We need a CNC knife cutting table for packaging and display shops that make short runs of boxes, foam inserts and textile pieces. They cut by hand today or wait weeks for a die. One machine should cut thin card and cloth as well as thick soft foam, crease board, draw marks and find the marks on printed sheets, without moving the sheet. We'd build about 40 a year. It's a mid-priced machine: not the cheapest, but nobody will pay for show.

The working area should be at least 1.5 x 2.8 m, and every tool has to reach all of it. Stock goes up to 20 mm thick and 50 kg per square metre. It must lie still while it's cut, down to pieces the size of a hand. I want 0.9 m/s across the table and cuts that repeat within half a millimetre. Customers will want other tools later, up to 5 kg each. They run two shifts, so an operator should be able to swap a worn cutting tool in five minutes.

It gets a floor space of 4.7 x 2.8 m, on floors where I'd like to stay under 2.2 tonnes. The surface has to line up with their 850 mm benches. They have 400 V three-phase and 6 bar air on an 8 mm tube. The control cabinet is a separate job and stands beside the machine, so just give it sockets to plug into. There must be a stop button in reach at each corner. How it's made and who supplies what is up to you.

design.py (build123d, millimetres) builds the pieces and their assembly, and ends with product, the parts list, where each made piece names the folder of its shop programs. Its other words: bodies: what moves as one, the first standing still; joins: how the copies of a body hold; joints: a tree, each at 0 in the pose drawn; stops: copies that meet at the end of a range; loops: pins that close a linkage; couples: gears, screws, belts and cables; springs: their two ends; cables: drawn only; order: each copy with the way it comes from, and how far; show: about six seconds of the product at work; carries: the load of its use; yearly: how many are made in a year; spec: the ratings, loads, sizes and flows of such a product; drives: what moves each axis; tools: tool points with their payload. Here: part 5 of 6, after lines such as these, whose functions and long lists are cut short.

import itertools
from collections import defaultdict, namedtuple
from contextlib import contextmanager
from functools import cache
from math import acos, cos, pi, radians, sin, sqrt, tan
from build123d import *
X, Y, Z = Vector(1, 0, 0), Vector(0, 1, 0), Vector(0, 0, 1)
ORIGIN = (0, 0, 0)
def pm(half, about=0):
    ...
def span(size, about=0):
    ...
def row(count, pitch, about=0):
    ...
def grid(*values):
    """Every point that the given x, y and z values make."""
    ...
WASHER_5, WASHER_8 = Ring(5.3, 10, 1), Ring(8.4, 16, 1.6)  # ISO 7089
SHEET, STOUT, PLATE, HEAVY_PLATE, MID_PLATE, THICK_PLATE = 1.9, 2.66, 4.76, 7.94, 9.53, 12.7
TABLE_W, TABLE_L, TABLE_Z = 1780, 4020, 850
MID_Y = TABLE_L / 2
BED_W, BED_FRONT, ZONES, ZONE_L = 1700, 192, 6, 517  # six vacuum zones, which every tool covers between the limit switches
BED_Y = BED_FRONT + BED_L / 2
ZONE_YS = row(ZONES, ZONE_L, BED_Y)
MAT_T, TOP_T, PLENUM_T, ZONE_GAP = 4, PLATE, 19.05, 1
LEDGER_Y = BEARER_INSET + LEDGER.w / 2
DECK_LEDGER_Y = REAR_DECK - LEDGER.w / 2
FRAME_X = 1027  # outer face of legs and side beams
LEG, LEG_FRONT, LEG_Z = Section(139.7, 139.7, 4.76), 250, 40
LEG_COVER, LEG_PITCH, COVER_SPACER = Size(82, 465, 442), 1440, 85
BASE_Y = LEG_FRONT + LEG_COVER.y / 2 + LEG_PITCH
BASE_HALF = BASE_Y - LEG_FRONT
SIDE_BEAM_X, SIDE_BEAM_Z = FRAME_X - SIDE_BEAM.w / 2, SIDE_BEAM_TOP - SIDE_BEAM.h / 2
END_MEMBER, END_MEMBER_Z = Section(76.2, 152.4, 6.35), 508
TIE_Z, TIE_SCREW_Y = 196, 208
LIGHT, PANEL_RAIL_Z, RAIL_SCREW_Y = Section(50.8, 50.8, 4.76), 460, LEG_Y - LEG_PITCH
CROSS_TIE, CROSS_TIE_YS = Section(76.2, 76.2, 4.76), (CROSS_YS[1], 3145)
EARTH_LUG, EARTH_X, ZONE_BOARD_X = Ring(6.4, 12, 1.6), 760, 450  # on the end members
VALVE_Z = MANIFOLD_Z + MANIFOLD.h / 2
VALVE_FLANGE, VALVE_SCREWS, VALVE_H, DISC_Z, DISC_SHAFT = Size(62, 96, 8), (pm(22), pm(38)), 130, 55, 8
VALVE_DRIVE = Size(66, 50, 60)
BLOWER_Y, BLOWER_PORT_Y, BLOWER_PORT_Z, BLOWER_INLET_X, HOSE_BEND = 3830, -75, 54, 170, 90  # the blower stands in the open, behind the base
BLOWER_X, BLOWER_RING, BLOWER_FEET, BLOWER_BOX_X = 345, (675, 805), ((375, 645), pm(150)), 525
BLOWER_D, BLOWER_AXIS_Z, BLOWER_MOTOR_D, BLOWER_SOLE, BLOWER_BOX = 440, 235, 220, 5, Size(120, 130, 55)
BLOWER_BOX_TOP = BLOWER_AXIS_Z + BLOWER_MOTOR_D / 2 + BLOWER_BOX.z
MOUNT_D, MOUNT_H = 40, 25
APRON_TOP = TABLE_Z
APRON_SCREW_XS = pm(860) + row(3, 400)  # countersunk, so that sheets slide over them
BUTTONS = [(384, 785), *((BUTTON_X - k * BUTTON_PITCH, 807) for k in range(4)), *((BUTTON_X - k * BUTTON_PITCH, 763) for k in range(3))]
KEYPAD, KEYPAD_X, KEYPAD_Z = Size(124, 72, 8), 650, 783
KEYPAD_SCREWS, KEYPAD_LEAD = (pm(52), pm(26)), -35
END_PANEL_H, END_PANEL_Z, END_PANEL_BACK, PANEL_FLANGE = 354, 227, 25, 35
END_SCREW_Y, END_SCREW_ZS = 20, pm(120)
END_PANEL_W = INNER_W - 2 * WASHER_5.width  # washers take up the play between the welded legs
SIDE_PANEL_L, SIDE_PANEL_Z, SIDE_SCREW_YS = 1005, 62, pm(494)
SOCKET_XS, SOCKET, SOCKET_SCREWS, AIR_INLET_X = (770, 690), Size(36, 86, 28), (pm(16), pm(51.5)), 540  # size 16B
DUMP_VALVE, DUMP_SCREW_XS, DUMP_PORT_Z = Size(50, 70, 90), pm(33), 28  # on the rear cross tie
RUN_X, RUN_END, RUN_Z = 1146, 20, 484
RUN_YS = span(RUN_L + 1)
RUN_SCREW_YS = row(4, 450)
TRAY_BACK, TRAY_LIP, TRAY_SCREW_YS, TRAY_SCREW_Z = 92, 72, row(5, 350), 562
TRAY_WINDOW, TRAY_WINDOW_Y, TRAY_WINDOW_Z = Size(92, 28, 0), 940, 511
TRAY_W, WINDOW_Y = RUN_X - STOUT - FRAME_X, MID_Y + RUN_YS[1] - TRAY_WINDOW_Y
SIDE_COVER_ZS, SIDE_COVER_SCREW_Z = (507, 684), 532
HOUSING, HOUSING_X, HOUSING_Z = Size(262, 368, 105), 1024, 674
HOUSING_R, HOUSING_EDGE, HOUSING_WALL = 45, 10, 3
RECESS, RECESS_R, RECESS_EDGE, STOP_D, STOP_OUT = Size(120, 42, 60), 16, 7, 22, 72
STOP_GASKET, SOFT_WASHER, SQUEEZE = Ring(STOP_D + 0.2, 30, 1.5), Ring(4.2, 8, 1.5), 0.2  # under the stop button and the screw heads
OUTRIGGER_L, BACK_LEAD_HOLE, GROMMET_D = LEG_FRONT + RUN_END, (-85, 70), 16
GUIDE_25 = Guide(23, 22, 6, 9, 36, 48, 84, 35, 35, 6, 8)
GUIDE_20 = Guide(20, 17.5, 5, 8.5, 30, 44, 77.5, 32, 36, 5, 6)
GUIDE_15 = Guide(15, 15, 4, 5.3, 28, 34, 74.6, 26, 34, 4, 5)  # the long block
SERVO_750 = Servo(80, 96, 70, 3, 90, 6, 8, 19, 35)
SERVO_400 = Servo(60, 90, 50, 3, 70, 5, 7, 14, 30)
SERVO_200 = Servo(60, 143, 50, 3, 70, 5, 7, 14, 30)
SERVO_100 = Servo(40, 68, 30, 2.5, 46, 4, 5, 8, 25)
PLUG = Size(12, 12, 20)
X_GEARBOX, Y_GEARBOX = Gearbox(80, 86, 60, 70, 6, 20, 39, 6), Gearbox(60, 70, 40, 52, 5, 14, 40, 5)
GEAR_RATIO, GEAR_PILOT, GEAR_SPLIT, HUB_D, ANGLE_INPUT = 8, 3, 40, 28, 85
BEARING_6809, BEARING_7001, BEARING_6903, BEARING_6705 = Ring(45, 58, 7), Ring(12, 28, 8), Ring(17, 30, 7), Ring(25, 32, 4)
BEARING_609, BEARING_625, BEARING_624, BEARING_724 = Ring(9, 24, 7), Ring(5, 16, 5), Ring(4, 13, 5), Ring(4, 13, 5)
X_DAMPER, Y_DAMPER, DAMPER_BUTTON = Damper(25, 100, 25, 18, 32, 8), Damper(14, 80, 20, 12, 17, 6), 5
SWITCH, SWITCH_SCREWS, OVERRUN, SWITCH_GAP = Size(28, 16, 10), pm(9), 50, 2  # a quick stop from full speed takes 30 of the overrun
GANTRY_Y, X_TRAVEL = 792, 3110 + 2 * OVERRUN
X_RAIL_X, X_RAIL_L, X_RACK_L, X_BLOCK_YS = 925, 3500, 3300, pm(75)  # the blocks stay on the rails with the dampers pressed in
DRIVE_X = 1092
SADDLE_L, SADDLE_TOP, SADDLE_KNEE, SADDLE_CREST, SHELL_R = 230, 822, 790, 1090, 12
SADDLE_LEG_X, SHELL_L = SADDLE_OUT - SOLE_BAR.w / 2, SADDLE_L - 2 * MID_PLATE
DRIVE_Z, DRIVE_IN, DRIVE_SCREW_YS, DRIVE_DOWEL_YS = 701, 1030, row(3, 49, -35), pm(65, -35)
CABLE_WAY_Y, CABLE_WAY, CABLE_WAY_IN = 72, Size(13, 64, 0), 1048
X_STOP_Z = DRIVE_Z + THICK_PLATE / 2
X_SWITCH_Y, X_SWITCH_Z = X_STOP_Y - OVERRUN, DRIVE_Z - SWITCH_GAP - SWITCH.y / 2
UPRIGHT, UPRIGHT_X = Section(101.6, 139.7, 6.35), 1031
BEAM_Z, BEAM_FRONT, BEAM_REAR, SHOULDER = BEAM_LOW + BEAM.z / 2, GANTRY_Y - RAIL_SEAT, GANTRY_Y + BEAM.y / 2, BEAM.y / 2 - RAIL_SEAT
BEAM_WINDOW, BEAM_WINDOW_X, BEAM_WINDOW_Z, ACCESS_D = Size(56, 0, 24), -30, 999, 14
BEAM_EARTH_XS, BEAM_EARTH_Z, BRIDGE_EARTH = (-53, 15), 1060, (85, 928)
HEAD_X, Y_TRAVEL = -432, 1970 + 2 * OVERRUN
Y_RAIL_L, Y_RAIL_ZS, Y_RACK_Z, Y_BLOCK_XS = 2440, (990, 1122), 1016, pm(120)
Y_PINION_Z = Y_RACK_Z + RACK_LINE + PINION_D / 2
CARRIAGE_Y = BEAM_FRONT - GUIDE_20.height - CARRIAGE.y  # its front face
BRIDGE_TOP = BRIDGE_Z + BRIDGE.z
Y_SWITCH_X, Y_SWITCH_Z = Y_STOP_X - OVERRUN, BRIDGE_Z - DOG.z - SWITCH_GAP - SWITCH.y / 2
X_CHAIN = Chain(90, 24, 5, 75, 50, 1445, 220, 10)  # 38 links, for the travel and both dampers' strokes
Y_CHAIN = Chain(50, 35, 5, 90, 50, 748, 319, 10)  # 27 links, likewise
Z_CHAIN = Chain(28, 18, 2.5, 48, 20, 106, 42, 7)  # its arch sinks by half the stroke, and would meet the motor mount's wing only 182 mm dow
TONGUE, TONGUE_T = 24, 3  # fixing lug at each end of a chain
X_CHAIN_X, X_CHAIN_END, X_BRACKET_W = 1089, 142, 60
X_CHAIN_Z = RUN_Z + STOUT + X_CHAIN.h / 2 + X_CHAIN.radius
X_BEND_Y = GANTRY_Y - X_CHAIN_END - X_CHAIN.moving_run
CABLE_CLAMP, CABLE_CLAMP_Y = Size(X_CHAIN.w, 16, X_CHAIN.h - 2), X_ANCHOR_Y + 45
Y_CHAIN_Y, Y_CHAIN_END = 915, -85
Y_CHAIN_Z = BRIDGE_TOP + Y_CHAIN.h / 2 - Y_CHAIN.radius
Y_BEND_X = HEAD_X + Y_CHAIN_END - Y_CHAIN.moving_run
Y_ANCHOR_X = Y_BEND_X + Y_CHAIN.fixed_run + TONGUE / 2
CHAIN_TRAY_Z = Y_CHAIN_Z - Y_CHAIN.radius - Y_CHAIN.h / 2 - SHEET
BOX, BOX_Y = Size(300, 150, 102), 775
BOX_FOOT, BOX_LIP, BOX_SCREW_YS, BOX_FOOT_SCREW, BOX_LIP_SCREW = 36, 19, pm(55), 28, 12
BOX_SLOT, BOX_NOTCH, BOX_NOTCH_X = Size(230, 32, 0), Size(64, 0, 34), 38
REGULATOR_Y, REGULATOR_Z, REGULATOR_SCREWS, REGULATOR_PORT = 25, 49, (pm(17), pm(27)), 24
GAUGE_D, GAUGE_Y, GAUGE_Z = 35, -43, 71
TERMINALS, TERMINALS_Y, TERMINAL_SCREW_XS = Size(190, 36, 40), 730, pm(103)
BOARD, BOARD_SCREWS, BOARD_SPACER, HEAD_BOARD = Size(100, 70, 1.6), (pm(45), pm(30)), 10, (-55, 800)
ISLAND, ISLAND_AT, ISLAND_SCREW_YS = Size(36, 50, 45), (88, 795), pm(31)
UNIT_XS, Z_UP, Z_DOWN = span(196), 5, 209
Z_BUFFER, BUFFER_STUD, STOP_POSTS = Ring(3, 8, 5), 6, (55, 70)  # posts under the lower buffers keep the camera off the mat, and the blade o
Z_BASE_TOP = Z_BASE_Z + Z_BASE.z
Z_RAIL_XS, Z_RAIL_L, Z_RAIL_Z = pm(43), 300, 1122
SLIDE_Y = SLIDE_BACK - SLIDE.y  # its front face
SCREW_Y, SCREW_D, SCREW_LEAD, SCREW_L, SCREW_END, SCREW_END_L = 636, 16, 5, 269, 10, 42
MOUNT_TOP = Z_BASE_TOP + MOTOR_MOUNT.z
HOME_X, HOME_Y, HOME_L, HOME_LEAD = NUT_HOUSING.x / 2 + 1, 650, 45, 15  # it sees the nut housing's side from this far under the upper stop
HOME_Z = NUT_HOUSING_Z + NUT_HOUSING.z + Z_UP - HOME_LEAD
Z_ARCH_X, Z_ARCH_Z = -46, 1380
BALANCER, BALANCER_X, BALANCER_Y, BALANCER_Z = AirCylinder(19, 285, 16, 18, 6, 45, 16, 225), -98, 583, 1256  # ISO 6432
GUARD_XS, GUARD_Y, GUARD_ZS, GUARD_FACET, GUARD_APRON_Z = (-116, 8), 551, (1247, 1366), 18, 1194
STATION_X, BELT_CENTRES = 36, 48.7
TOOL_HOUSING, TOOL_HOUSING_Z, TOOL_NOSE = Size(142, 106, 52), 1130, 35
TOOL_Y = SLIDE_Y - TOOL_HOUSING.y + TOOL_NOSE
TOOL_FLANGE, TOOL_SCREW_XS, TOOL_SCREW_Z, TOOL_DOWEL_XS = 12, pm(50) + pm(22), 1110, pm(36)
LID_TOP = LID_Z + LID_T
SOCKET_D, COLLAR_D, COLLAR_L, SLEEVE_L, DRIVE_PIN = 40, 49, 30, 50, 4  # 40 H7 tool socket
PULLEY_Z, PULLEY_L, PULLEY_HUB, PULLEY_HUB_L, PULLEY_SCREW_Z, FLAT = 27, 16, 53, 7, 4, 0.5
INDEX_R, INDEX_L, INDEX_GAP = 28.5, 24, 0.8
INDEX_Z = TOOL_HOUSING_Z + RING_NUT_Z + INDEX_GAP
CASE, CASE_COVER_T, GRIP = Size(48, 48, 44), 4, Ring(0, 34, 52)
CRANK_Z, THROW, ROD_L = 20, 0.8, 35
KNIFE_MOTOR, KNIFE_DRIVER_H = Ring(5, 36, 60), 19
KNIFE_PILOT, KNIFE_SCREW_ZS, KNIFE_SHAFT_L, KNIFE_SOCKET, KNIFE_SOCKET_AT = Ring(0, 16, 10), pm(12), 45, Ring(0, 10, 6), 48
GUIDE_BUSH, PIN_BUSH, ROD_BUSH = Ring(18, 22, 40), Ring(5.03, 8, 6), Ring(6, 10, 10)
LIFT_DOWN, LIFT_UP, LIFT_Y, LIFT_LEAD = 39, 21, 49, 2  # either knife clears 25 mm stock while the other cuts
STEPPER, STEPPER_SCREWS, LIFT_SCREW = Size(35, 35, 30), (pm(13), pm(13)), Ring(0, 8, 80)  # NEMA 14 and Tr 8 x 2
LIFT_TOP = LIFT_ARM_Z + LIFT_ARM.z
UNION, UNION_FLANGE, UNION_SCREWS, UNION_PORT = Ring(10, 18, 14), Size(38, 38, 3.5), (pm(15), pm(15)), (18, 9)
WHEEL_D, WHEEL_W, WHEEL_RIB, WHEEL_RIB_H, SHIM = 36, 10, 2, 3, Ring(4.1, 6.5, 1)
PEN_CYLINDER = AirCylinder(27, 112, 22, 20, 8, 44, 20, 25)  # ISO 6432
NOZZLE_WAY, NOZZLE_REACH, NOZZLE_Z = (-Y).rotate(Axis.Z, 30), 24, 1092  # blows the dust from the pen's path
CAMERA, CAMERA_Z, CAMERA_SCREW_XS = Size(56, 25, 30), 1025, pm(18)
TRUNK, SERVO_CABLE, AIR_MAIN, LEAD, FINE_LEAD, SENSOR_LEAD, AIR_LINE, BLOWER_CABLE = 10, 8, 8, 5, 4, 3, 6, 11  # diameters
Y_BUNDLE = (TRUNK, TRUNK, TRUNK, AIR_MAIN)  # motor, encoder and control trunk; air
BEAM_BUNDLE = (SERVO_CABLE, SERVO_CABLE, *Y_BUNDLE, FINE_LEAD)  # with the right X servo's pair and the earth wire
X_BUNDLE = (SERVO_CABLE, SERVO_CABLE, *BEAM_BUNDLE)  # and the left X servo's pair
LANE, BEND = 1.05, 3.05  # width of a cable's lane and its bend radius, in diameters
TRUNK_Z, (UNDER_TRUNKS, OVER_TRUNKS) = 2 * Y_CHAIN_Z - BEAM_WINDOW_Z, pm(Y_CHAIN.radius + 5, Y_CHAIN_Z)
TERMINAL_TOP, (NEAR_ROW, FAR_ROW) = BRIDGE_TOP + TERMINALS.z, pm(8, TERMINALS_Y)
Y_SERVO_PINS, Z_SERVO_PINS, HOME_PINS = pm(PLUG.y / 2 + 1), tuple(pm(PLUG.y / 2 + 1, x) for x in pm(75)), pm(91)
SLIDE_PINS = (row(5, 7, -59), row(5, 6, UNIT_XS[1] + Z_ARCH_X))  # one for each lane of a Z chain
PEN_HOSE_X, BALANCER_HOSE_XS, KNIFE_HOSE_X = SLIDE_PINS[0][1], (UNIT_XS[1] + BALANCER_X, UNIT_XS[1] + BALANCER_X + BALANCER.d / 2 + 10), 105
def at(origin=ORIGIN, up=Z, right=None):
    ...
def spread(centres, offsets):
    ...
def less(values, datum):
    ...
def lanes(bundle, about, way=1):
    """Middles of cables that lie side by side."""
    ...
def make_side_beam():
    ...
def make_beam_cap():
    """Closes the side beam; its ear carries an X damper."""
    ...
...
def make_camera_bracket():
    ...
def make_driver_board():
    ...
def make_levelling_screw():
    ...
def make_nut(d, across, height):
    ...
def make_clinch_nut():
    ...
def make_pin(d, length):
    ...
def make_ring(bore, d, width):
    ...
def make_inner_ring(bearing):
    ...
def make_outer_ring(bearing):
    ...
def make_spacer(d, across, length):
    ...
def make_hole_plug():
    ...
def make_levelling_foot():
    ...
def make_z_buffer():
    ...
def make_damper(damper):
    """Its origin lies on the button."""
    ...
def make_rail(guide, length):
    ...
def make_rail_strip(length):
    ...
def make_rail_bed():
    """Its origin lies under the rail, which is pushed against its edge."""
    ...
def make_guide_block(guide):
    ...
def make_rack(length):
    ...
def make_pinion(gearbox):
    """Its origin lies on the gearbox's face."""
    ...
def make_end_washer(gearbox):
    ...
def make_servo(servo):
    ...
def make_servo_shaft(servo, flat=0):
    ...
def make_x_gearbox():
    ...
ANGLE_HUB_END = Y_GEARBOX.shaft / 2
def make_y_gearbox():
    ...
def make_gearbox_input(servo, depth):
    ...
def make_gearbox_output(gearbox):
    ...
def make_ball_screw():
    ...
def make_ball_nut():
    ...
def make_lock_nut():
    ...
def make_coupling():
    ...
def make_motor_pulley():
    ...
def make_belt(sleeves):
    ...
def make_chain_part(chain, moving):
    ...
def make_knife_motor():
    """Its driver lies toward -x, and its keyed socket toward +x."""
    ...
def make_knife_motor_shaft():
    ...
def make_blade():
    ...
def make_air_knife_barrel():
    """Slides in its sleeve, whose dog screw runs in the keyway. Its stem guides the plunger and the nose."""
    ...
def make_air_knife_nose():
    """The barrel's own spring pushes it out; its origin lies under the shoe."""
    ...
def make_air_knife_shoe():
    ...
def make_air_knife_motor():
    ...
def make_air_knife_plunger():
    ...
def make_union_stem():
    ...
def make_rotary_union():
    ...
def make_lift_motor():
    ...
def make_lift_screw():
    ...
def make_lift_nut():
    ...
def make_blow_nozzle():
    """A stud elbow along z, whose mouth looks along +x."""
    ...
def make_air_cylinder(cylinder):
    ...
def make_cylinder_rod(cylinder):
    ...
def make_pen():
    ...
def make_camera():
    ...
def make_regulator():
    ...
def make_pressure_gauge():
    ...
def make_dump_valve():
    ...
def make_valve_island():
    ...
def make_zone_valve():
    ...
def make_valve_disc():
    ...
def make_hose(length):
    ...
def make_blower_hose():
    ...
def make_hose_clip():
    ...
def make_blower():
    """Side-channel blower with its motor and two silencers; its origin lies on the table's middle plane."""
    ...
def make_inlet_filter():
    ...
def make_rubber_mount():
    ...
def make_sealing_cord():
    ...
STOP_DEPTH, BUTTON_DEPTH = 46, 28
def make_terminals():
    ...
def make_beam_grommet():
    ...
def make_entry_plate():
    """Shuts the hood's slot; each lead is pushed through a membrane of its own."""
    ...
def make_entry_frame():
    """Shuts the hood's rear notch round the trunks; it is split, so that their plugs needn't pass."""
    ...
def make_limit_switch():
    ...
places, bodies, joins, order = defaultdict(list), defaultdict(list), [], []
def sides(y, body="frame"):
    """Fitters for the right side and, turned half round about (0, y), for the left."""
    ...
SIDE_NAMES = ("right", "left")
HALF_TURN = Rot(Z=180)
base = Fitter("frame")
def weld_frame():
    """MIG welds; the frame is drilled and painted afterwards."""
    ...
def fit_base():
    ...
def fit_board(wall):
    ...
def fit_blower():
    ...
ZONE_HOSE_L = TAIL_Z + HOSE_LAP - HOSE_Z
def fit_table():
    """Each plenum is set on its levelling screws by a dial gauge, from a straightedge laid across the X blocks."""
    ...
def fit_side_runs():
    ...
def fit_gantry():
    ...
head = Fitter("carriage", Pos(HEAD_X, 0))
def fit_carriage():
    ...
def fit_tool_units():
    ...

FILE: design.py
def fit_head_box():
    deck = head.moved(Pos(0, 0, BRIDGE_TOP))
    deck.earth((*BRIDGE_EARTH, 0), Z)
    deck.sheet("Regulator wall", Pos(-BOX.x / 2, BOX_Y), [(BOX_LIP_NUTS, -Z), (REGULATOR_NUTS, X)])
    deck.sheet("Box wall", Pos(BOX.x / 2, BOX_Y) * HALF_TURN, [(BOX_LIP_NUTS, -Z)])
    deck.screw("Button screw M4x10", grid(pm(BOX.x / 2 - BOX_FOOT_SCREW), less(BOX_SCREW_YS, -BOX_Y), SHEET), Z)
    wall = deck.moved(at((-BOX.x / 2, BOX_Y + REGULATOR_Y, REGULATOR_Z), -X))
    wall.put("Air regulator", ORIGIN, Z, 30)
    wall.screw("Button screw M4x8", grid(*REGULATOR_SCREWS, 4), Z)
    wall = deck.moved(at((-BOX.x / 2, BOX_Y + GAUGE_Y, GAUGE_Z), -X))
    wall.put("Pressure gauge", ORIGIN, Z, 20)
    wall.put("Panel nut M16", at((0, 0, -SHEET), -Z), -Z, 20)
    deck.put("Terminal block", (0, TERMINALS_Y, 0))
    deck.put("Valve island", (*ISLAND_AT, 0))
    deck.screw("Button screw M4x12", grid(TERMINAL_SCREW_XS, TERMINALS_Y, 4) + grid(ISLAND_AT[0], less(ISLAND_SCREW_YS, -ISLAND_AT[1]), 4), Z)
    fit_board(deck.moved(Pos(HEAD_BOARD)))
    gantry = base.on("gantry")
    gantry.unit("Y chain lower run", "Y chain upper run", "carriage", at((Y_BEND_X, Y_CHAIN_Y, Y_CHAIN_Z), -Y), Z, 50)
    gantry.screw("Button screw M4x8", grid(Y_ANCHOR_X, pm(Y_CHAIN.screws, Y_CHAIN_Y), CHAIN_TRAY_Z + SHEET + TONGUE_T), Z)
    deck.screw("Button screw M4x10", grid(Y_CHAIN_END + TONGUE / 2, pm(Y_CHAIN.screws, Y_CHAIN_Y), TONGUE_T), Z)
    deck.put("Entry frame", (BOX_NOTCH_X, BOX_Y + BOX.y / 2, 0), Z, 50)
    deck.put("Box hood", (0, BOX_Y, 0), Z, 120)
    deck.put("Entry plate", (0, TERMINALS_Y, BOX.z), Z, 10)
    deck.screw("Button screw M4x6", grid(pm(BOX.x / 2 - BOX_LIP_SCREW), less(BOX_SCREW_YS, -BOX_Y), BOX.z), Z)


def fit_covers():
    edge = base.on("gantry").moved(Pos(-X_CHAIN_X, GANTRY_Y - SADDLE_L / 2, X_STOP_Z) * HALF_TURN)
    with base.bench("x chain", -Z, 250):
        edge.sheet("X chain bracket", Pos(ORIGIN), [(X_BRACKET_NUTS, Z)])
        base.unit("X chain lower run", "X chain upper run", "gantry", at((-X_CHAIN_X, X_BEND_Y, X_CHAIN_Z), X), -X)
        edge.screw("Button screw M4x8", [Z * -(STOUT + TONGUE_T) + p for p in X_BRACKET_NUTS], -Z)
    edge.screw("Button screw M5x10", grid(pm(X_BRACKET_W / 3), STOUT, 0), Y)
    for name, run, side in zip(SIDE_NAMES, sides(MID_Y), sides(BASE_Y)):
        for y in RUN_YS:
            tray, anchor = Pos(FRAME_X, y, RUN_Z), [(X_ANCHOR_NUTS + CABLE_CLAMP_NUTS, -Z)] if name == "left" and y > 0 else []
            run.sheet("Side tray", tray, [(TRAY_LIP_NUTS, -X), *anchor], -Z, 110)
            if anchor:
                base.put("Cable clamp", (-X_CHAIN_X, CABLE_CLAMP_Y, RUN_Z + STOUT), Z, 80)
                run.moved(tray).screw("Button screw M4x8", [Z * (STOUT + TONGUE_T) + p for p in X_ANCHOR_NUTS + CABLE_CLAMP_NUTS], Z, TRAY_LIP + 10, X * 150)
        run.screw("Button screw M5x10", grid(FRAME_X + STOUT, spread(RUN_YS, TRAY_SCREW_YS), TRAY_SCREW_Z), X, 150)
        run.put("Tray grommet", at((FRAME_X + STOUT, WINDOW_Y - MID_Y if name == "right" else MID_Y - WINDOW_Y, TRAY_WINDOW_Z), X), X, 10)
        run.put("Side cover", grid(RUN_X - STOUT, RUN_YS, SIDE_COVER_ZS[0]), X)
        run.screw("Button screw M4x8", grid(RUN_X, spread(RUN_YS, RUN_SCREW_YS), SIDE_COVER_SCREW_Z), X)
        side.put("Side panel", grid(FRAME_X, span(LEG_PITCH), SIDE_PANEL_Z), X, 160)
        side.screw("Button screw M5x10", grid(FRAME_X + SHEET, spread(span(LEG_PITCH), SIDE_SCREW_YS), (TIE_Z, PANEL_RAIL_Z)), X)
    for side in sides(BASE_Y):
        spots = [(FRAME_X, y + dy, LEG_Z + z) for y in row(3, LEG_PITCH) for _, dy, z in LEG_COVER_SCREWS]
        side.put("Cover spacer", [at(p, X) for p in spots], X, 15)
        side.put("Leg cover", grid(FRAME_X + COVER_SPACER, row(3, LEG_PITCH), LEG_Z), X, 130)
        side.screw("Button screw M5x10", [(x + COVER_SPACER + SHEET, y, z) for x, y, z in spots], X)
    for name, end in zip(("Front panel", "Rear panel"), sides(BASE_Y)):
        panel = end.moved(Pos(0, END_PANEL_BACK - BASE_HALF, END_PANEL_Z))
        if name == "Rear panel":
            panel.sheet(name, Pos(ORIGIN), [(SOCKET_NUTS, Y)], -Y)
        else:
            panel.put(name, ORIGIN, -Y)
        for side in pm(1):
            panel.put("Washer M5", [at(p, X * side) for p in grid(side * END_PANEL_W / 2, END_SCREW_Y, END_SCREW_ZS)], -Y, 60)
            panel.screw("Button screw M5x10", grid(side * (END_PANEL_W / 2 - SHEET), END_SCREW_Y, END_SCREW_ZS), X * -side, 30, Y * 150)
    rear = panel.moved(at(ORIGIN, -Y))
    for name, x in zip(("Motor socket", "Signal socket"), SOCKET_XS):
        rear.put(name, (x, 0, 0), Z, 40)
    rear.screw("Button screw M4x8", grid(spread(SOCKET_XS, SOCKET_SCREWS[0]), SOCKET_SCREWS[1], 4), Z)
    rear.put("Air inlet", (AIR_INLET_X, 0, 0), Z, 40)
    rear.put("Panel nut M16", at((AIR_INLET_X, 0, -SHEET), -Z), -Z, 35)
    with base.bench("apron", -Y):
        base.put("Front apron", (0, 0, APRON_TOP))
        face = base.moved(at(ORIGIN, -Y))
        face.put("Push button", [(x, z, 0) for x, z in BUTTONS], Z, 35)
        face.put("Panel nut M16", [at((x, z, -STOUT), -Z) for x, z in BUTTONS], -Z, 30)
        keys = face.moved(Pos(KEYPAD_X, KEYPAD_Z))
        keys.put("Keypad", ORIGIN, Z, 25)
        keys.screw("Button screw M3x6", grid(*KEYPAD_SCREWS, -STOUT), -Z)
    base.put("Rear apron", Pos(0, TABLE_L, APRON_TOP) * HALF_TURN, Y, 300)
    base.screw("Countersunk screw M4x10", grid(APRON_SCREW_XS, (LEDGER_Y, TABLE_L - DECK_LEDGER_Y, TABLE_L - LEDGER_Y), APRON_TOP), Z)
    for k, (end, x) in enumerate(itertools.product(sides(MID_Y), pm(HOUSING_X)), 1):
        corner = end.moved(at((x, -MID_Y - RUN_END, HOUSING_Z), -Y))
        button = corner.moved(at(STOP_SEAT, housing_side(1)))
        corner.put("Grommet", (BACK_LEAD_HOLE[0] * x / HOUSING_X, -BACK_LEAD_HOLE[1], 0), Z, 10)
        with corner.bench(f"corner {k}", Z, 50):
            corner.put("Corner housing", ORIGIN)
            button.put("Stop gasket", ORIGIN, Z, 50)
            button.unit("Stop switch", "Stop mushroom", "frame", Z * (STOP_GASKET.width - SQUEEZE), Z, 90)
            button.put("Panel nut M22", at((0, 0, -HOUSING_WALL), -Z), -Z, 55)
        for side in pm(1):
            out = housing_side(side)
            corner.put("Soft washer", [at(p, out) for p in housing_screws(side)], out, 5)
            corner.screw("Button screw M4x10", [out * (SOFT_WASHER.width - SQUEEZE) + p for p in housing_screws(side)], out)
    base.put("Cutting mat", (0, BED_Y, TABLE_Z - MAT_T), Z, 20, glue=[f"Top plate-{k + 1}" for k in range(ZONES)])  # held by double-sided tape along its edges


for stage in (weld_frame, fit_base, fit_side_runs, fit_table, fit_gantry, fit_carriage, fit_tool_units, fit_head_box, fit_covers, fit_blower):
    stage()


# ======================================================================== cables and hoses

cables = []
BLUE_HOSE, EARTH_GREEN = "#2b8fd6 plastic", "#9bbf2f plastic"
SOCKET_BACK = BASE_Y + BASE_HALF - END_PANEL_BACK - SOCKET.z
MOTOR_X, SIGNAL_X = (-x for x in SOCKET_XS)
LOW_RUN, HIGH_RUN = TIE_Z + CROSS_TIE.h / 2 + 6, END_MEMBER_Z + END_MEMBER.h / 2 + 6  # tied to the cross ties; under the cross members
BOARD_ROW, BOARD_TOP = 22, BOARD_SPACER + BOARD.z  # the board's two rows of terminals
INPUT_XS, OUTPUT_XS, SUPPLY_X, HEADER_Y = row(8, 8), row(6, 11), 43, 31
DUMP_Y, DUMP_Z = CROSS_TIE_YS[1], TIE_Z + CROSS_TIE.h / 2 + DUMP_PORT_Z


def on(body, *points, dx=0):
    """Corners of a cable that are tied to a body; a fourth number is that corner's radius."""
    return [(body, Vector(x + dx, y, z), *radius) for x, y, z, *radius in points]


def cable(d, corners, finish="black rubber"):
    ways = [(b[1] - a[1]).normalized() for a, b in zip(corners, corners[1:])]
    through = [(*corners[0][:2], ways[0])]
    for (body, point, *given), before, after in zip(corners[1:], ways, ways[1:]):
        radius, half = given[0] if given else BEND * d, radians(before.get_angle(after)) / 2
        through.append((body, point - before * radius * tan(half), before))
        if half > 0.4:
            through.append((body, point + (after - before).normalized() * radius * (1 / cos(half) - 1), (before + after).normalized()))
        through.append((body, point + after * radius * tan(half), after))
    through.append((*corners[-1][:2], ways[-1]))
    apart = through[:1] + [b for a, b in zip(through, through[1:]) if (b[1] - a[1]).length > 0.2]
    cables.append({"d": d, "finish": finish, "through": [[body, [round(v, 3) for v in p], [round(v, 4) for v in way]] for body, p, way in apart]})


def through_x_chain(start_x, lane):
    """From the rear panel, through the left side run's window and the clamp, to the moving end of the X chain."""
    x, y, z, radius = lanes(X_BUNDLE, -X_CHAIN_X)[lane], lanes(X_BUNDLE, WINDOW_Y, -1)[lane], TRAY_WINDOW_Z - 6, X_CHAIN.radius
    (low, high), crown = pm(radius, X_CHAIN_Z), X_BEND_Y - radius
    return (on("frame", (start_x, SOCKET_BACK, LOW_RUN), (start_x, y, LOW_RUN), (start_x, y, z), (x, y, z), (x, CABLE_CLAMP_Y + 45, low))
            + on("gantry", (x, crown, low, radius), (x, crown, high, radius)))


UNDER_DRIVE, IN_SADDLE, SADDLE_BEND = DRIVE_Z - 10, (1088, 799), 782


def through_saddle(side, lane):
    """From under the drive plate, up the saddle and the upright, into the beam."""
    way, post = (lanes(BEAM_BUNDLE, GANTRY_Y + dy)[lane] for dy in (side * CABLE_WAY_Y, 0))
    leg, tube, crest, z = side * SADDLE_LEG_X, side * (UPRIGHT_X + 3), side * IN_SADDLE[0], IN_SADDLE[1]
    across = way + (post - way) * (crest - leg) / (tube - leg)
    return on("gantry", (leg, way, UNDER_DRIVE), (leg, way, SADDLE_BEND), (crest, across, z), (tube, post, z), (tube, post, BEAM_WINDOW_Z))


def into_beam(start_x, lane):
    chain, saddle = through_x_chain(start_x, lane + 2), through_saddle(-1, lane)
    (x, _, high), way = chain[-1][1], saddle[0][1].Y
    return chain + on("gantry", (x, way - (15 if lane < 2 else 30), high), (x, way, UNDER_DRIVE)) + saddle


def round_y_chain(y, z):
    radius = Y_CHAIN_Z - z
    return on("carriage", *((Y_BEND_X - radius, y, level, radius) for level in pm(radius, Y_CHAIN_Z)))


def into_head_box(start_x, lane):
    x, y, inside = (lanes(Y_BUNDLE, about, -1)[lane] for about in (BEAM_WINDOW_X, Y_CHAIN_Y, BOX_NOTCH_X))
    start = into_beam(start_x, lane + 2)
    return (start + on("gantry", (x, start[-1][1].Y, BEAM_WINDOW_Z), (x, y, BEAM_WINDOW_Z))
            + round_y_chain(y, BEAM_WINDOW_Z) + in_head((inside, y, TRUNK_Z)))


def in_head(*points):
    return on("carriage", *points, dx=HEAD_X)


def lay_trunks():
    motors, signals = (row(4, TRUNK, x) for x in (MOTOR_X, SIGNAL_X))
    plug_y, plug_z, high = SERVO_750.flange / 2 + PLUG.x, DRIVE_Z - X_GEARBOX.length - 1.5 * PLUG.z, X_CHAIN_Z + X_CHAIN.radius
    for k, (starts, plug_x) in enumerate(zip((motors, signals), pm(PLUG.y / 2 + 1, DRIVE_X)[::-1])):
        left = through_x_chain(starts[0], k)
        cable(SERVO_CABLE, left + on("gantry", (left[-1][1].X, GANTRY_Y - 113, high), (-plug_x, GANTRY_Y - 75, plug_z), (-plug_x, GANTRY_Y - plug_y, plug_z)))
        down = through_saddle(1, 3 + k)[::-1]
        way = down[-1][1].Y
        cable(SERVO_CABLE, into_beam(starts[1], k) + on("gantry", (0, lanes(BEAM_BUNDLE, GANTRY_Y)[k], BEAM_WINDOW_Z)) + down
              + on("gantry", (plug_x, way, UNDER_DRIVE), (plug_x, way, plug_z), (plug_x, GANTRY_Y + plug_y, plug_z)))
    for lane, start in enumerate((motors[2], signals[2], signals[3])):
        trunk = into_head_box(start, lane)
        x, _, z = trunk[-1][1]
        cable(TRUNK, trunk + on("carriage", (x, TERMINALS_Y + TERMINALS.y / 2, z)))
    air = into_head_box(-AIR_INLET_X, 3)
    x, (front, rear) = -AIR_INLET_X, span(DUMP_VALVE.y, DUMP_Y)
    cable(AIR_MAIN, on("frame", (x, SOCKET_BACK, END_PANEL_Z), (x, rear + 200, END_PANEL_Z), (x, rear + 100, DUMP_Z), (x, rear, DUMP_Z)), BLUE_HOSE)
    air[:1] = on("frame", (x, front, DUMP_Z), (x, front - 100, DUMP_Z), (x, front - 200, LOW_RUN))
    (x, _, z), port, (outlet, inlet), height = air[-1][1] - X * HEAD_X, 16 - BOX.x / 2, pm(5, BOX_Y + REGULATOR_Y), BRIDGE_TOP + REGULATOR_Z
    cable(AIR_MAIN, air + in_head((x, inlet + 29, z), (x, inlet, height), (port, inlet, height)), BLUE_HOSE)
    cable(AIR_MAIN, in_head((port, outlet, height), (0, outlet, height - 10), (ISLAND_AT[0] - ISLAND.x / 2, outlet, height - 10)), BLUE_HOSE)
    (x, y), z, gauge = ISLAND_AT, BRIDGE_TOP + GAUGE_Z, BOX_Y + GAUGE_Y
    cable(FINE_LEAD, in_head((x + 12, y + 8, BRIDGE_TOP + ISLAND.z), (x + 12, y + 8, z + 18), (port + 20, y + 8, z + 18), (port + 20, gauge, z), (port, gauge, z)), BLUE_HOSE)


def lay_y_limit_leads():
    z, high, wall, turn_x = UNDER_TRUNKS, OVER_TRUNKS, BEAM_REAR + SWITCH.z / 2 + 1, Y_ANCHOR_X + 30
    for x, y, inside in zip(pm(Y_SWITCH_X), span(TRUNK, Y_CHAIN_Y), span(TRUNK, BOX_NOTCH_X)):
        cable(SENSOR_LEAD, on("gantry", (x, wall, Y_SWITCH_Z - SWITCH.y / 2), (x, wall, z), (turn_x + y - Y_CHAIN_Y, wall, z), (turn_x + y - Y_CHAIN_Y, y, z))
              + round_y_chain(y, z) + in_head((inside, y, high), (inside, TERMINALS_Y + TERMINALS.y / 2, high)))


def lay_earth_wires():
    rim, y = EARTH_LUG.d / 2 + 1, BASE_Y + BASE_HALF - END_MEMBER.w - 2.3
    cable(FINE_LEAD, on("frame", (-EARTH_X, SOCKET_BACK, 260), (-EARTH_X, y, 260), (-EARTH_X, y, END_MEMBER_Z - EARTH_LUG.d / 2)), EARTH_GREEN)
    wire, (arrives, leaves), z, lug = into_beam(row(4, TRUNK, MOTOR_X)[3], len(BEAM_BUNDLE) - 1), BEAM_EARTH_XS, BEAM_EARTH_Z - rim, BEAM_REAR + EARTH_LUG.width
    cable(FINE_LEAD, wire + on("gantry", (arrives, wire[-1][1].Y, BEAM_WINDOW_Z), (arrives, lug + 15, BEAM_WINDOW_Z), (arrives, lug + 15, z), (arrives, lug, z)), EARTH_GREEN)
    end, y = BRIDGE_EARTH
    cable(FINE_LEAD, on("gantry", (leaves, lug, z), (leaves, y, z), (leaves, y, UNDER_TRUNKS)) + round_y_chain(y, UNDER_TRUNKS)
          + in_head((end - rim, y, OVER_TRUNKS), (end - rim, y, BRIDGE_TOP + EARTH_LUG.width)), EARTH_GREEN)


def from_signal_socket(lane, x, height=HIGH_RUN):
    """Up from the signal socket and across the base to x."""
    pin, y, z = row(5, 6.5, SIGNAL_X)[lane % 5], SOCKET_BACK - 130 - 7 * lane, END_PANEL_Z + 34 - 9 * (lane // 5)
    return [(pin, SOCKET_BACK, z), (pin, y, z), (pin, y, height), (x, y, height)]


def stop_tail(side, end, lane):
    """From a stop button through its housing's back, in a loop, to under the table."""
    def along(inward):
        return MID_Y + end * (MID_Y - inward)

    hole, z, shift = HOUSING_X + BACK_LEAD_HOLE[0], HOUSING_Z - BACK_LEAD_HOLE[1], pm(3)[lane]
    button, foot = along(shift - RUN_END - STOP_OUT), HOUSING_Z + HOUSING.y / 2 - RECESS.y - STOP_DEPTH
    loop = [(HOUSING_X, button, foot), (HOUSING_X, button, z + 80), (hole, button, z + 30), (hole, button, z), (hole, along(60), z), (870, along(140), 545, 40)]
    return [(side * (x + shift), *rest) for x, *rest in loop]


def lay_base_wiring():
    board_y, gap_y, runs = LEG_FRONT + END_MEMBER.w + BOARD_TOP, LEG_FRONT - 30, 820
    cable(BLOWER_CABLE, on("frame", *grid(BLOWER_BOX_X, BLOWER_Y, less((-SOCKET.z, 5 - BLOWER_BOX.z), -MOUNT_H - BLOWER_BOX_TOP))))
    x, z = -AIR_INLET_X, DUMP_Z + 45
    cable(LEAD, on("frame", *from_signal_socket(9, x, z), (x, DUMP_Y + DUMP_VALVE.y / 2, z)))
    x, z = ZONE_BOARD_X, END_MEMBER_Z + HEADER_Y
    cable(AIR_LINE, on("frame", *from_signal_socket(8, x), (x, board_y + 45, HIGH_RUN), (x, board_y + 45, z), (x, board_y, z)))
    x = ZONE_BOARD_X - SUPPLY_X
    cable(AIR_LINE, on("frame", *from_signal_socket(1, x), (x, board_y + 45, HIGH_RUN), (x, board_y + 45, END_MEMBER_Z), (x, board_y, END_MEMBER_Z)))
    x = KEYPAD_X + KEYPAD_LEAD
    cable(LEAD, on("frame", *from_signal_socket(2, x), (x, gap_y, HIGH_RUN), (x, 110, KEYPAD_Z), (x, 16, KEYPAD_Z)))
    for (x, z), pin in zip(sorted(BUTTONS), less(INPUT_XS, -ZONE_BOARD_X)):
        cable(SENSOR_LEAD, on("frame", (x, BUTTON_DEPTH, z), (x, 90, z), (pin, gap_y, HIGH_RUN), (pin, board_y + 25, HIGH_RUN),
                              (pin, board_y + 25, END_MEMBER_Z + BOARD_ROW), (pin, board_y, END_MEMBER_Z + BOARD_ROW)))
    for k, (pin, y) in enumerate(zip(less(OUTPUT_XS, -ZONE_BOARD_X), ZONE_YS)):
        valve, drop, z = VALVE_FLANGE.x / 2 - 1 + VALVE_DRIVE.x, ZONE_YS[0] + 5 * k, END_MEMBER_Z - BOARD_ROW
        x = valve + 20 + 5 * k
        run = [(x, drop, LOW_RUN - 2), (x, y, LOW_RUN - 2)] if k else []
        cable(FINE_LEAD, on("frame", (pin, board_y, z), (pin, drop, z), *run, (x, y, VALVE_Z + DISC_Z), (valve, y, VALVE_Z + DISC_Z)))
    for k, (side, end) in enumerate(grid(pm(1), pm(1))):
        beam, wall, y, z = side * (SIDE_BEAM_X - 33 + 3 * end), side * (FRAME_X + 7), WINDOW_Y + 20 * end, TRAY_WINDOW_Z + 7
        cable(SENSOR_LEAD, on("frame", *from_signal_socket(4 + k, beam, z), (beam, y, z), (wall, y, z),
                              (wall, MID_Y + end * X_SWITCH_Y, z), (wall, MID_Y + end * X_SWITCH_Y, X_SWITCH_Z - SWITCH.y / 2)))
    for side, lane in zip(pm(1), (0, 3)):
        x = side * (runs + 20)
        cable(LEAD, on("frame", *from_signal_socket(lane, x), (x, TABLE_L - gap_y, HIGH_RUN), *stop_tail(side, 1, 1)[::-1]))
        cable(LEAD, on("frame", *stop_tail(side, 1, 0), (side * runs, TABLE_L - 170, HIGH_RUN), (side * runs, 170, HIGH_RUN), *stop_tail(side, -1, 1)[::-1]))
    cable(LEAD, on("frame", *stop_tail(-1, -1, 0), *grid(pm(runs - 20), 170, 640), *stop_tail(1, -1, 0)[::-1]))


def over_hood(pin, height, x):
    """From a socket of the terminal block's far row, up through the entry plate, and across to x."""
    return [(pin, FAR_ROW, TERMINAL_TOP), (pin, FAR_ROW, BRIDGE_TOP + BOX.z + 12), (x, FAR_ROW, height)]


Z_LANES, CHAIN_MOUTH = row(5, FINE_LEAD + 0.5, Z_ARCH_X), Z_ARCH_Z - Z_CHAIN.fixed_run - 2


def through_z_chain(n, lane, *points):
    """From the entry plate into the chain behind a Z unit, over its arch, and on by points of the slide."""
    unit, x, radius = HEAD_X + UNIT_XS[n - 1], Z_LANES[lane], Z_CHAIN.radius
    front, back = pm(radius, SCREW_Y)
    across = [(x, NEAR_ROW - 4 - 2 * lane, CHAIN_MOUTH)] if n == 1 else []
    return (in_head((SLIDE_PINS[n - 1][lane], NEAR_ROW, CHAIN_MOUTH + 6 * lane * (n == 1)))
            + on("carriage", *across, (x, back, CHAIN_MOUTH), (x, back, Z_ARCH_Z + radius, radius), dx=unit)
            + on(f"slide {n}", (x, front, Z_ARCH_Z + radius, radius), (x, front, Z_ARCH_Z - Z_CHAIN.moving_run - 12), *points, dx=unit))


def lay_head_wiring():
    level, plug = Z_BASE_TOP + 5, PLUG.y / 2 + 1
    top, y = Y_PINION_Z + ANGLE_INPUT + 2 * PLUG.z, CARRIAGE_Y - GEAR_SPLIT + (SERVO_400.flange + PLUG.x) / 2
    for x in Y_SERVO_PINS:
        cable(AIR_LINE, in_head((x, NEAR_ROW, TERMINAL_TOP), (x, NEAR_ROW, level + 10), (x, y, level + 10), (x, y, top)))
    for side, unit, pins, pin in zip(pm(1), UNIT_XS, Z_SERVO_PINS, HOME_PINS):
        z = MOUNT_TOP + 1.5 * PLUG.z
        for start, x in zip(pins, pm(plug, unit)):
            cable(AIR_LINE, in_head(*over_hood(start, z, x), (x, SCREW_Y + SERVO_200.flange / 2 + PLUG.x, z)))
        end, x = (unit + side * (HOME_X + HOME_L + out) for out in (0, 12))
        cable(SENSOR_LEAD, in_head(*over_hood(pin, CHAIN_MOUTH, x), (x, HOME_Y, CHAIN_MOUTH), (x, HOME_Y, HOME_Z), (end, HOME_Y, HOME_Z)))

    def lead(n, lane, *points, d=FINE_LEAD):
        cable(d, in_head((SLIDE_PINS[n - 1][lane], NEAR_ROW, TERMINAL_TOP)) + through_z_chain(n, lane, *points))

    for n, side in ((1, 1), (2, -1)):
        x = side * (STATION_X - (SERVO_100.flange + PLUG.x) / 2)
        for lane, y in zip((4 - n, 5 - n), pm(plug, TOOL_Y + BELT_CENTRES)):
            lead(n, lane, (x, y, MOUNT_TOP - 10), (x, y, LID_TOP + 2 * PLUG.z))
    index_y, index_top, camera_y = TOOL_Y - INDEX_R, INDEX_Z + INDEX_L, SLIDE_Y - TOOL_FLANGE - MID_PLATE - CAMERA.y / 2
    past_bracket, beside = (Z_ARCH_X - 9, camera_y, MOUNT_TOP - 4), -TOOL_HOUSING.x / 2 - 4
    lead(1, 0, past_bracket, (beside, camera_y, level), (beside, camera_y, CAMERA_Z), (-CAMERA.x / 2, camera_y, CAMERA_Z))
    lead(1, 2, (STATION_X, index_y, index_top + 25), (STATION_X, index_y, index_top), d=SENSOR_LEAD)
    x, z = -STATION_X - CASE.x / 2 - KNIFE_SOCKET_AT, LID_TOP + CRANK_Z - KNIFE_MOTOR.d / 2 - KNIFE_SOCKET.width
    lead(2, 0, past_bracket, (beside, camera_y, level), (beside, camera_y, z - 22), (x, TOOL_Y, z - 22), (x, TOOL_Y, z))
    x, y, z = GUARD_XS[1] - GUARD_FACET - 1, GUARD_Y + 6.5, index_top + 11
    lead(2, 1, (x, y, level + 10), (x, y, z), (GUARD_XS[1], y, z), (GUARD_XS[1], index_y, z), (STATION_X, index_y, z), (STATION_X, index_y, index_top), d=SENSOR_LEAD)
    y, z = TOOL_Y + LIFT_Y, LID_TOP + 6
    lead(2, 4, (0, y, MOUNT_TOP), (0, y, z), (STATION_X - STEPPER.x / 2 - 5, y, z))

    (x, y), board, back = HEAD_BOARD, BRIDGE_TOP + BOARD_TOP, TERMINALS_Y + TERMINALS.y / 2
    for dx, dy, d in [(SUPPLY_X, 0, SENSOR_LEAD), (0, HEADER_Y, LEAD)] + grid(OUTPUT_XS[:3], -BOARD_ROW, SENSOR_LEAD):  # supply, signals; Z brakes and the knife's start
        cable(d, in_head((x + dx, back, board + 22), (x + dx, y + dy, board + 22), (x + dx, y + dy, board)))
    for dx, valve in zip(OUTPUT_XS[:2:-1], row(3, ISLAND.y / 3, ISLAND_AT[1])):
        cable(SENSOR_LEAD, in_head((x + dx, y - BOARD_ROW, board), (x + dx, y - BOARD_ROW, board + 16), (10, valve, board + 12), (ISLAND_AT[0] - ISLAND.x / 2, valve, board + 12)))

    (island, _), top, height = ISLAND_AT, BRIDGE_TOP + ISLAND.z, BRIDGE_TOP + ISLAND.z + 25
    pen, balancer, knife = row(3, ISLAND.y / 3, ISLAND_AT[1])
    x, elbow, port = PEN_HOSE_X, PEN_CYLINDER.d / 2 + 10 - STATION_X, TOOL_HOUSING_Z + PULLEY_Z + PEN_CYLINDER.length - 12
    cable(FINE_LEAD, in_head((island, pen, top), (island, pen, height), (x, pen, height), (x, NEAR_ROW, height))
          + through_z_chain(1, 1, (2, TOOL_Y, port + 30), (2, TOOL_Y, port), (elbow, TOOL_Y, port)), BLUE_HOSE)
    x, y, _ = NOZZLE_WAY * (COLLAR_D / 2 + NOZZLE_REACH) + (-STATION_X, TOOL_Y, 0)
    cable(FINE_LEAD, on("slide 1", (elbow - 5, TOOL_Y - 5, port), (elbow - 5, y, port, 25), (x, y, LID_TOP), (x, y, NOZZLE_Z + 8), dx=HEAD_X + UNIT_XS[0]), BLUE_HOSE)
    x, port, low = BALANCER_HOSE_XS[0], BALANCER_Z + 12, height - 6  # air under the balancer's piston lifts the slide
    cable(FINE_LEAD, in_head((island - 10, balancer, top), (island - 10, balancer, low), (x, balancer, low), (x, FAR_ROW, low), (x, FAR_ROW, CHAIN_MOUTH + 2),
                             (x, SCREW_Y, port), (x, BALANCER_Y + BALANCER.d / 2 + 10, port)), BLUE_HOSE)
    x, port, height = BALANCER_HOSE_XS[1], BALANCER_Z + BALANCER.length - 12, height + 6  # the upper port vents through the valve
    cable(FINE_LEAD, in_head((island, balancer, top), (island, balancer, height), (x, balancer, height), (x, FAR_ROW, height), (x, FAR_ROW, MOUNT_TOP + 25),
                             (x, BALANCER_Y, MOUNT_TOP + 25), (x, BALANCER_Y, port - 70), (x + 13, BALANCER_Y, port - 25), (x + 13, BALANCER_Y, port), (x, BALANCER_Y, port)), BLUE_HOSE)
    x, inlet, port = KNIFE_HOSE_X, UNIT_XS[1] + STATION_X + UNION_PORT[0], LIFT_TOP + UNION_PORT[1]
    cable(AIR_LINE, in_head((island, knife, top), (island, knife, height + 3), (x, TERMINALS_Y, height + 3), (x, TERMINALS_Y, level), (175, 690, 1300), (200, 600, 1382, 40))
          + on("air lift", (250, TOOL_Y, 1380, 45), (232, TOOL_Y, port + 15, 45), (inlet, TOOL_Y, port), dx=HEAD_X), BLUE_HOSE)

for stage in (lay_trunks, lay_y_limit_leads, lay_earth_wires, lay_base_wiring, lay_head_wiring):
    stage()


def copies(name, piece):
    return [place * piece for place in places[name]]


if __name__ == "__main__":
    assembly = Compound(children=[
        *copies("Cross member", make_cross_member()),  # Cross member
        *copies("Side beam", make_side_beam()),  # Side beam
        *copies("Leg", make_leg()),  # Leg
        *copies("Foot plate", make_foot_plate()),  # Foot plate
        *copies("Side tie", make_side_tie()),  # Side tie
        *copies("Panel rail", make_panel_rail()),  # Panel rail
        *copies("Rail pad", make_rail_pad()),  # Rail pad
        *copies("Rack pad", make_rack_pad()),  # Rack pad
        *copies("Cover rib", make_cover_rib()),  # Cover rib
        *copies("Beam cap", make_beam_cap()),  # Beam cap
        *copies("Outrigger", make_outrigger()),  # Outrigger
        *copies("Housing back", make_housing_back()),  # Housing back
        *copies("Clinch nut M4", make_clinch_nut()),  # Clinch nut M4
        *copies("End member", make_end_member()),  # End member
        *copies("Cross tie", make_cross_tie()),  # Cross tie
        *copies("Manifold", make_manifold()),  # Manifold
        *copies("Manifold cap", make_manifold_cap()),  # Manifold cap
        *copies("Outlet cap", make_outlet_cap()),  # Outlet cap
        *copies("Manifold stub", make_hose_tail()),  # Manifold stub
        *copies("Inner bearer", make_inner_bearer()),  # Inner bearer
        *copies("Edge bearer", make_edge_bearer()),  # Edge bearer
        *copies("Table rim", make_table_rim()),  # Table rim
        *copies("Ledger", make_ledger()),  # Ledger
        *copies("Apron strut", make_apron_strut()),  # Apron strut
        *copies("Levelling foot", make_levelling_foot()),  # Levelling foot
        *copies("Thin nut M20", make_nut(20, 30, 10)),  # Thin nut M20
        *copies("Strut bracket", make_strut_bracket()),  # Strut bracket
        *copies("Board spacer", make_spacer(3, 5.5, BOARD_SPACER)),  # Board spacer
        *copies("Driver board", make_driver_board()),  # Driver board
        *copies("Earth lug", make_ring(*EARTH_LUG)),  # Earth lug
        *copies("Dump valve", make_dump_valve()),  # Dump valve
        *copies("Land spacer", make_land_spacer()),  # Land spacer
        *copies("Front land", make_front_land()),  # Front land
        *copies("Rear land", make_rear_land()),  # Rear land
        *copies("Hose clip", make_hose_clip()),  # Hose clip
        *copies("Blower hose", make_blower_hose()),  # Blower hose
        *copies("Inlet filter", make_inlet_filter()),  # Inlet filter
        *copies("Rubber mount", make_rubber_mount()),  # Rubber mount
        *copies("Washer M8", make_ring(*WASHER_8)),  # Washer M8
        *copies("Blower", make_blower()),  # Blower
        *copies("Zone valve", make_zone_valve()),  # Zone valve
        *copies("Valve disc", make_valve_disc()),  # Valve disc
        *copies("Zone hose", make_hose(ZONE_HOSE_L)),  # Zone hose
        *copies("Plenum", make_plenum()),  # Plenum
        *copies("Hose tail", make_hose_tail()),  # Hose tail
        *copies("Sealing cord", make_sealing_cord()),  # Sealing cord
        *copies("Levelling screw", make_levelling_screw()),  # Levelling screw
        *copies("Top plate", make_top_plate()),  # Top plate
        *copies("Rail bed", make_rail_bed()),  # Rail bed
        *copies("X rail", make_rail(GUIDE_25, X_RAIL_L)),  # X rail
        *copies("X rail strip", make_rail_strip(X_RAIL_L)),  # X rail strip
        *copies("X rack", make_rack(X_RACK_L)),  # X rack
        *copies("Stop block", make_stop_block()),  # Stop block
        *copies("X damper", make_damper(X_DAMPER)),  # X damper
        *copies("X damper nut", make_nut(X_DAMPER.d, X_DAMPER.nut, X_DAMPER.nut_h)),  # X damper nut
        *copies("Y damper", make_damper(Y_DAMPER)),  # Y damper
        *copies("Y damper nut", make_nut(Y_DAMPER.d, Y_DAMPER.nut, Y_DAMPER.nut_h)),  # Y damper nut
        *copies("Limit switch", make_limit_switch()),  # Limit switch
        *copies("X block", make_guide_block(GUIDE_25)),  # X block
        *copies("Rail cover", make_rail_cover()),  # Rail cover
        *copies("Upright", make_upright()),  # Upright
        *copies("Upright plate", make_upright_plate()),  # Upright plate
        *copies("Upright cover", make_upright_cover()),  # Upright cover
        *copies("Saddle shell", make_saddle_shell()),  # Saddle shell
        *copies("Saddle sole", make_saddle_sole()),  # Saddle sole
        *copies("Saddle foot", make_saddle_foot()),  # Saddle foot
        *copies("Saddle liner", make_saddle_liner()),  # Saddle liner
        *copies("Saddle cheek", make_saddle_cheek()),  # Saddle cheek
        *copies("Wiper", make_wiper()),  # Wiper
        *copies("Saddle end", make_saddle_end()),  # Saddle end
        *copies("Beam", make_beam()),  # Beam
        *copies("Beam cover", make_beam_cover()),  # Beam cover
        *copies("Hole plug", make_hole_plug()),  # Hole plug
        *copies("Drive plate", make_drive_plate()),  # Drive plate
        *copies("X gearbox input", make_gearbox_input(SERVO_750, X_GEARBOX.length - GEAR_SPLIT)),  # X gearbox input
        *copies("X gearbox output", make_gearbox_output(X_GEARBOX)),  # X gearbox output
        *copies("X gearbox", make_x_gearbox()),  # X gearbox
        *copies("X pinion", make_pinion(X_GEARBOX)),  # X pinion
        *copies("X end washer", make_end_washer(X_GEARBOX)),  # X end washer
        *copies("Pinion guard", make_pinion_guard()),  # Pinion guard
        *copies("X servo", make_servo(SERVO_750)),  # X servo
        *copies("X servo shaft", make_servo_shaft(SERVO_750)),  # X servo shaft
        *copies("Y rail", make_rail(GUIDE_20, Y_RAIL_L)),  # Y rail
        *copies("Y rail strip", make_rail_strip(Y_RAIL_L)),  # Y rail strip
        *copies("Y rack", make_rack(Y_RAIL_L)),  # Y rack
        *copies("Y block", make_guide_block(GUIDE_20)),  # Y block
        *copies("Chain tray", make_chain_tray()),  # Chain tray
        *copies("Beam grommet", make_beam_grommet()),  # Beam grommet
        *copies("Beam end", make_beam_end()),  # Beam end
        *copies("Carriage", make_carriage()),  # Carriage
        *copies("Y gearbox input", make_gearbox_input(SERVO_400, ANGLE_INPUT - ANGLE_HUB_END)),  # Y gearbox input
        *copies("Y gearbox output", make_gearbox_output(Y_GEARBOX)),  # Y gearbox output
        *copies("Y gearbox", make_y_gearbox()),  # Y gearbox
        *copies("Y pinion", make_pinion(Y_GEARBOX)),  # Y pinion
        *copies("Y end washer", make_end_washer(Y_GEARBOX)),  # Y end washer
        *copies("Y servo", make_servo(SERVO_400)),  # Y servo
        *copies("Y servo shaft", make_servo_shaft(SERVO_400)),  # Y servo shaft
        *copies("Bridge", make_bridge()),  # Bridge
        *copies("Stop dog", make_stop_dog()),  # Stop dog
        *copies("Z base", make_z_base()),  # Z base
        *copies("Z rail", make_rail(GUIDE_15, Z_RAIL_L)),  # Z rail
        *copies("Z block", make_guide_block(GUIDE_15)),  # Z block
        *copies("Z end stop", make_z_end_stop()),  # Z end stop
        *copies("Stop post", make_spacer(3, 5.5, STOP_POSTS[0])),  # Stop post
        *copies("Long stop post", make_spacer(3, 5.5, STOP_POSTS[1])),  # Long stop post
        *copies("Z buffer", make_z_buffer()),  # Z buffer
        *copies("Ball screw", make_ball_screw()),  # Ball screw
        *copies("Ball nut", make_ball_nut()),  # Ball nut
        *copies("Nut housing", make_nut_housing()),  # Nut housing
        *copies("Bearing block", make_bearing_block()),  # Bearing block
        *copies("Screw bearing outer", make_outer_ring(BEARING_7001)),  # Screw bearing outer
        *copies("Screw bearing inner", make_inner_ring(BEARING_7001)),  # Screw bearing inner
        *copies("Bearing cap", make_bearing_cap()),  # Bearing cap
        *copies("Lock nut", make_lock_nut()),  # Lock nut
        *copies("Coupling", make_coupling()),  # Coupling
        *copies("Motor mount", make_motor_mount()),  # Motor mount
        *copies("Home switch", make_pin(8, HOME_L)),  # Home switch
        *copies("Thin nut M8x1", make_nut(8, 13, 4)),  # Thin nut M8x1
        *copies("Z servo", make_servo(SERVO_200)),  # Z servo
        *copies("Z servo shaft", make_servo_shaft(SERVO_200)),  # Z servo shaft
        *copies("Slide", make_slide()),  # Slide
        *copies("Tool housing", make_tool_housing()),  # Tool housing
        *copies("Sleeve bearing outer", make_outer_ring(BEARING_6809)),  # Sleeve bearing outer
        *copies("Sleeve bearing inner", make_inner_ring(BEARING_6809)),  # Sleeve bearing inner
        *copies("Outer spacer", make_outer_spacer()),  # Outer spacer
        *copies("Inner spacer", make_inner_spacer()),  # Inner spacer
        *copies("Pen barrel", make_pen_barrel()),  # Pen barrel
        *copies("Bearing retainer", make_bearing_retainer()),  # Bearing retainer
        *copies("Sleeve", make_sleeve()),  # Sleeve
        *copies("Sleeve pulley", make_sleeve_pulley()),  # Sleeve pulley
        *copies("Index flag", make_index_flag()),  # Index flag
        *copies("Ring nut", make_ring_nut()),  # Ring nut
        *copies("Short belt", make_belt(1)),  # Short belt
        *copies("Motor plate", make_motor_plate()),  # Motor plate
        *copies("C servo", make_servo(SERVO_100)),  # C servo
        *copies("C servo shaft", make_servo_shaft(SERVO_100, FLAT)),  # C servo shaft
        *copies("Motor pulley", make_motor_pulley()),  # Motor pulley
        *copies("Housing lid", make_housing_lid()),  # Housing lid
        *copies("Index switch", make_pin(5, INDEX_L)),  # Index switch
        *copies("Thin nut M5x0.5", make_nut(5, 8, 2.5)),  # Thin nut M5x0.5
        *copies("Pen cylinder", make_air_cylinder(PEN_CYLINDER)),  # Pen cylinder
        *copies("Pen cylinder rod", make_cylinder_rod(PEN_CYLINDER)),  # Pen cylinder rod
        *copies("Pen holder", make_pen_holder()),  # Pen holder
        *copies("Pen", make_pen()),  # Pen
        *copies("Blow nozzle", make_blow_nozzle()),  # Blow nozzle
        *copies("Z chain bracket", make_z_chain_bracket()),  # Z chain bracket
        *copies("Z chain", make_chain_part(Z_CHAIN, False)),  # Z chain
        *copies("Z chain end", make_chain_part(Z_CHAIN, True)),  # Z chain end
        *copies("Long belt", make_belt(2)),  # Long belt
        *copies("Knife housing", make_tool_housing()),  # Knife housing
        *copies("Knife lid", make_knife_lid()),  # Knife lid
        *copies("Crank case", make_crank_case()),  # Crank case
        *copies("Knife grip", make_knife_grip()),  # Knife grip
        *copies("Guide tube", make_guide_tube()),  # Guide tube
        *copies("Barrel bearing outer", make_outer_ring(BEARING_6705)),  # Barrel bearing outer
        *copies("Barrel bearing inner", make_inner_ring(BEARING_6705)),  # Barrel bearing inner
        *copies("Guide bush", make_ring(*GUIDE_BUSH)),  # Guide bush
        *copies("Knife motor", make_knife_motor()),  # Knife motor
        *copies("Knife motor shaft", make_knife_motor_shaft()),  # Knife motor shaft
        *copies("Connecting rod", make_connecting_rod()),  # Connecting rod
        *copies("Pin bush", make_ring(*PIN_BUSH)),  # Pin bush
        *copies("Crank bearing outer", make_outer_ring(BEARING_609)),  # Crank bearing outer
        *copies("Crank bearing inner", make_inner_ring(BEARING_609)),  # Crank bearing inner
        *copies("Eccentric", make_eccentric()),  # Eccentric
        *copies("Piston", make_piston()),  # Piston
        *copies("Swivel bearing outer", make_outer_ring(BEARING_724)),  # Swivel bearing outer
        *copies("Swivel bearing inner", make_inner_ring(BEARING_724)),  # Swivel bearing inner
        *copies("Small bearing outer", make_outer_ring(BEARING_624)),  # Small bearing outer
        *copies("Small bearing inner", make_inner_ring(BEARING_624)),  # Small bearing inner
        *copies("Swivel ring", make_swivel_ring()),  # Swivel ring
        *copies("Blade rod", make_blade_rod()),  # Blade rod
        *copies("Crank cover", make_crank_cover()),  # Crank cover
        *copies("Cover bearing outer", make_outer_ring(BEARING_625)),  # Cover bearing outer
        *copies("Cover bearing inner", make_inner_ring(BEARING_625)),  # Cover bearing inner
        *copies("Knife barrel", make_knife_barrel()),  # Knife barrel
        *copies("Rod guide", make_rod_guide()),  # Rod guide
        *copies("Rod bush", make_ring(*ROD_BUSH)),  # Rod bush
        *copies("Blade collar", make_blade_collar()),  # Blade collar
        *copies("Blade", make_blade()),  # Blade
        *copies("Foot spring", make_foot_spring()),  # Foot spring
        *copies("Presser foot", make_presser_foot()),  # Presser foot
        *copies("Glide sole", make_glide_sole()),  # Glide sole
        *copies("Rod lug", make_rod_lug()),  # Rod lug
        *copies("Balancer plate", make_balancer_plate()),  # Balancer plate
        *copies("Balance cylinder", make_air_cylinder(BALANCER)),  # Balance cylinder
        *copies("Balance cylinder rod", make_cylinder_rod(BALANCER)),  # Balance cylinder rod
        *copies("Thin nut M16x1.5", make_nut(16, 24, 8)),  # Thin nut M16x1.5
        *copies("Thin nut M6", make_nut(6, 10, 3)),  # Thin nut M6
        *copies("Motor guard", make_motor_guard()),  # Motor guard
        *copies("Air knife barrel", make_air_knife_barrel()),  # Air knife barrel
        *copies("Air knife plunger", make_air_knife_plunger()),  # Air knife plunger
        *copies("Air knife shoe", make_air_knife_shoe()),  # Air knife shoe
        *copies("Air knife motor", make_air_knife_motor()),  # Air knife motor
        *copies("Air knife nose", make_air_knife_nose()),  # Air knife nose
        *copies("Lift motor", make_lift_motor()),  # Lift motor
        *copies("Lift screw", make_lift_screw()),  # Lift screw
        *copies("Lift nut", make_lift_nut()),  # Lift nut
        *copies("Lift arm", make_lift_arm()),  # Lift arm
        *copies("Lift bearing outer", make_outer_ring(BEARING_6903)),  # Lift bearing outer
        *copies("Lift bearing inner", make_inner_ring(BEARING_6903)),  # Lift bearing inner
        *copies("Rotary union", make_rotary_union()),  # Rotary union
        *copies("Union stem", make_union_stem()),  # Union stem
        *copies("Camera bracket", make_camera_bracket()),  # Camera bracket
        *copies("Camera", make_camera()),  # Camera
        *copies("Crease wheel", make_crease_wheel()),  # Crease wheel
        *copies("Crease fork", make_crease_fork()),  # Crease fork
        *copies("Shim", make_ring(*SHIM)),  # Shim
        *copies("Regulator wall", make_regulator_wall()),  # Regulator wall
        *copies("Box wall", make_box_wall()),  # Box wall
        *copies("Air regulator", make_regulator()),  # Air regulator
        *copies("Pressure gauge", make_pressure_gauge()),  # Pressure gauge
        *copies("Terminal block", make_terminals()),  # Terminal block
        *copies("Valve island", make_valve_island()),  # Valve island
        *copies("Y chain lower run", make_chain_part(Y_CHAIN, False)),  # Y chain lower run
        *copies("Y chain upper run", make_chain_part(Y_CHAIN, True)),  # Y chain upper run
        *copies("Box hood", make_box_hood()),  # Box hood
        *copies("Entry plate", make_entry_plate()),  # Entry plate
        *copies("Entry frame", make_entry_frame()),  # Entry frame
        *copies("X chain bracket", make_x_chain_bracket()),  # X chain bracket
        *copies("X chain lower run", make_chain_part(X_CHAIN, False)),  # X chain lower run
        *copies("X chain upper run", make_chain_part(X_CHAIN, True)),  # X chain upper run
        *copies("Side tray", make_side_tray()),  # Side tray
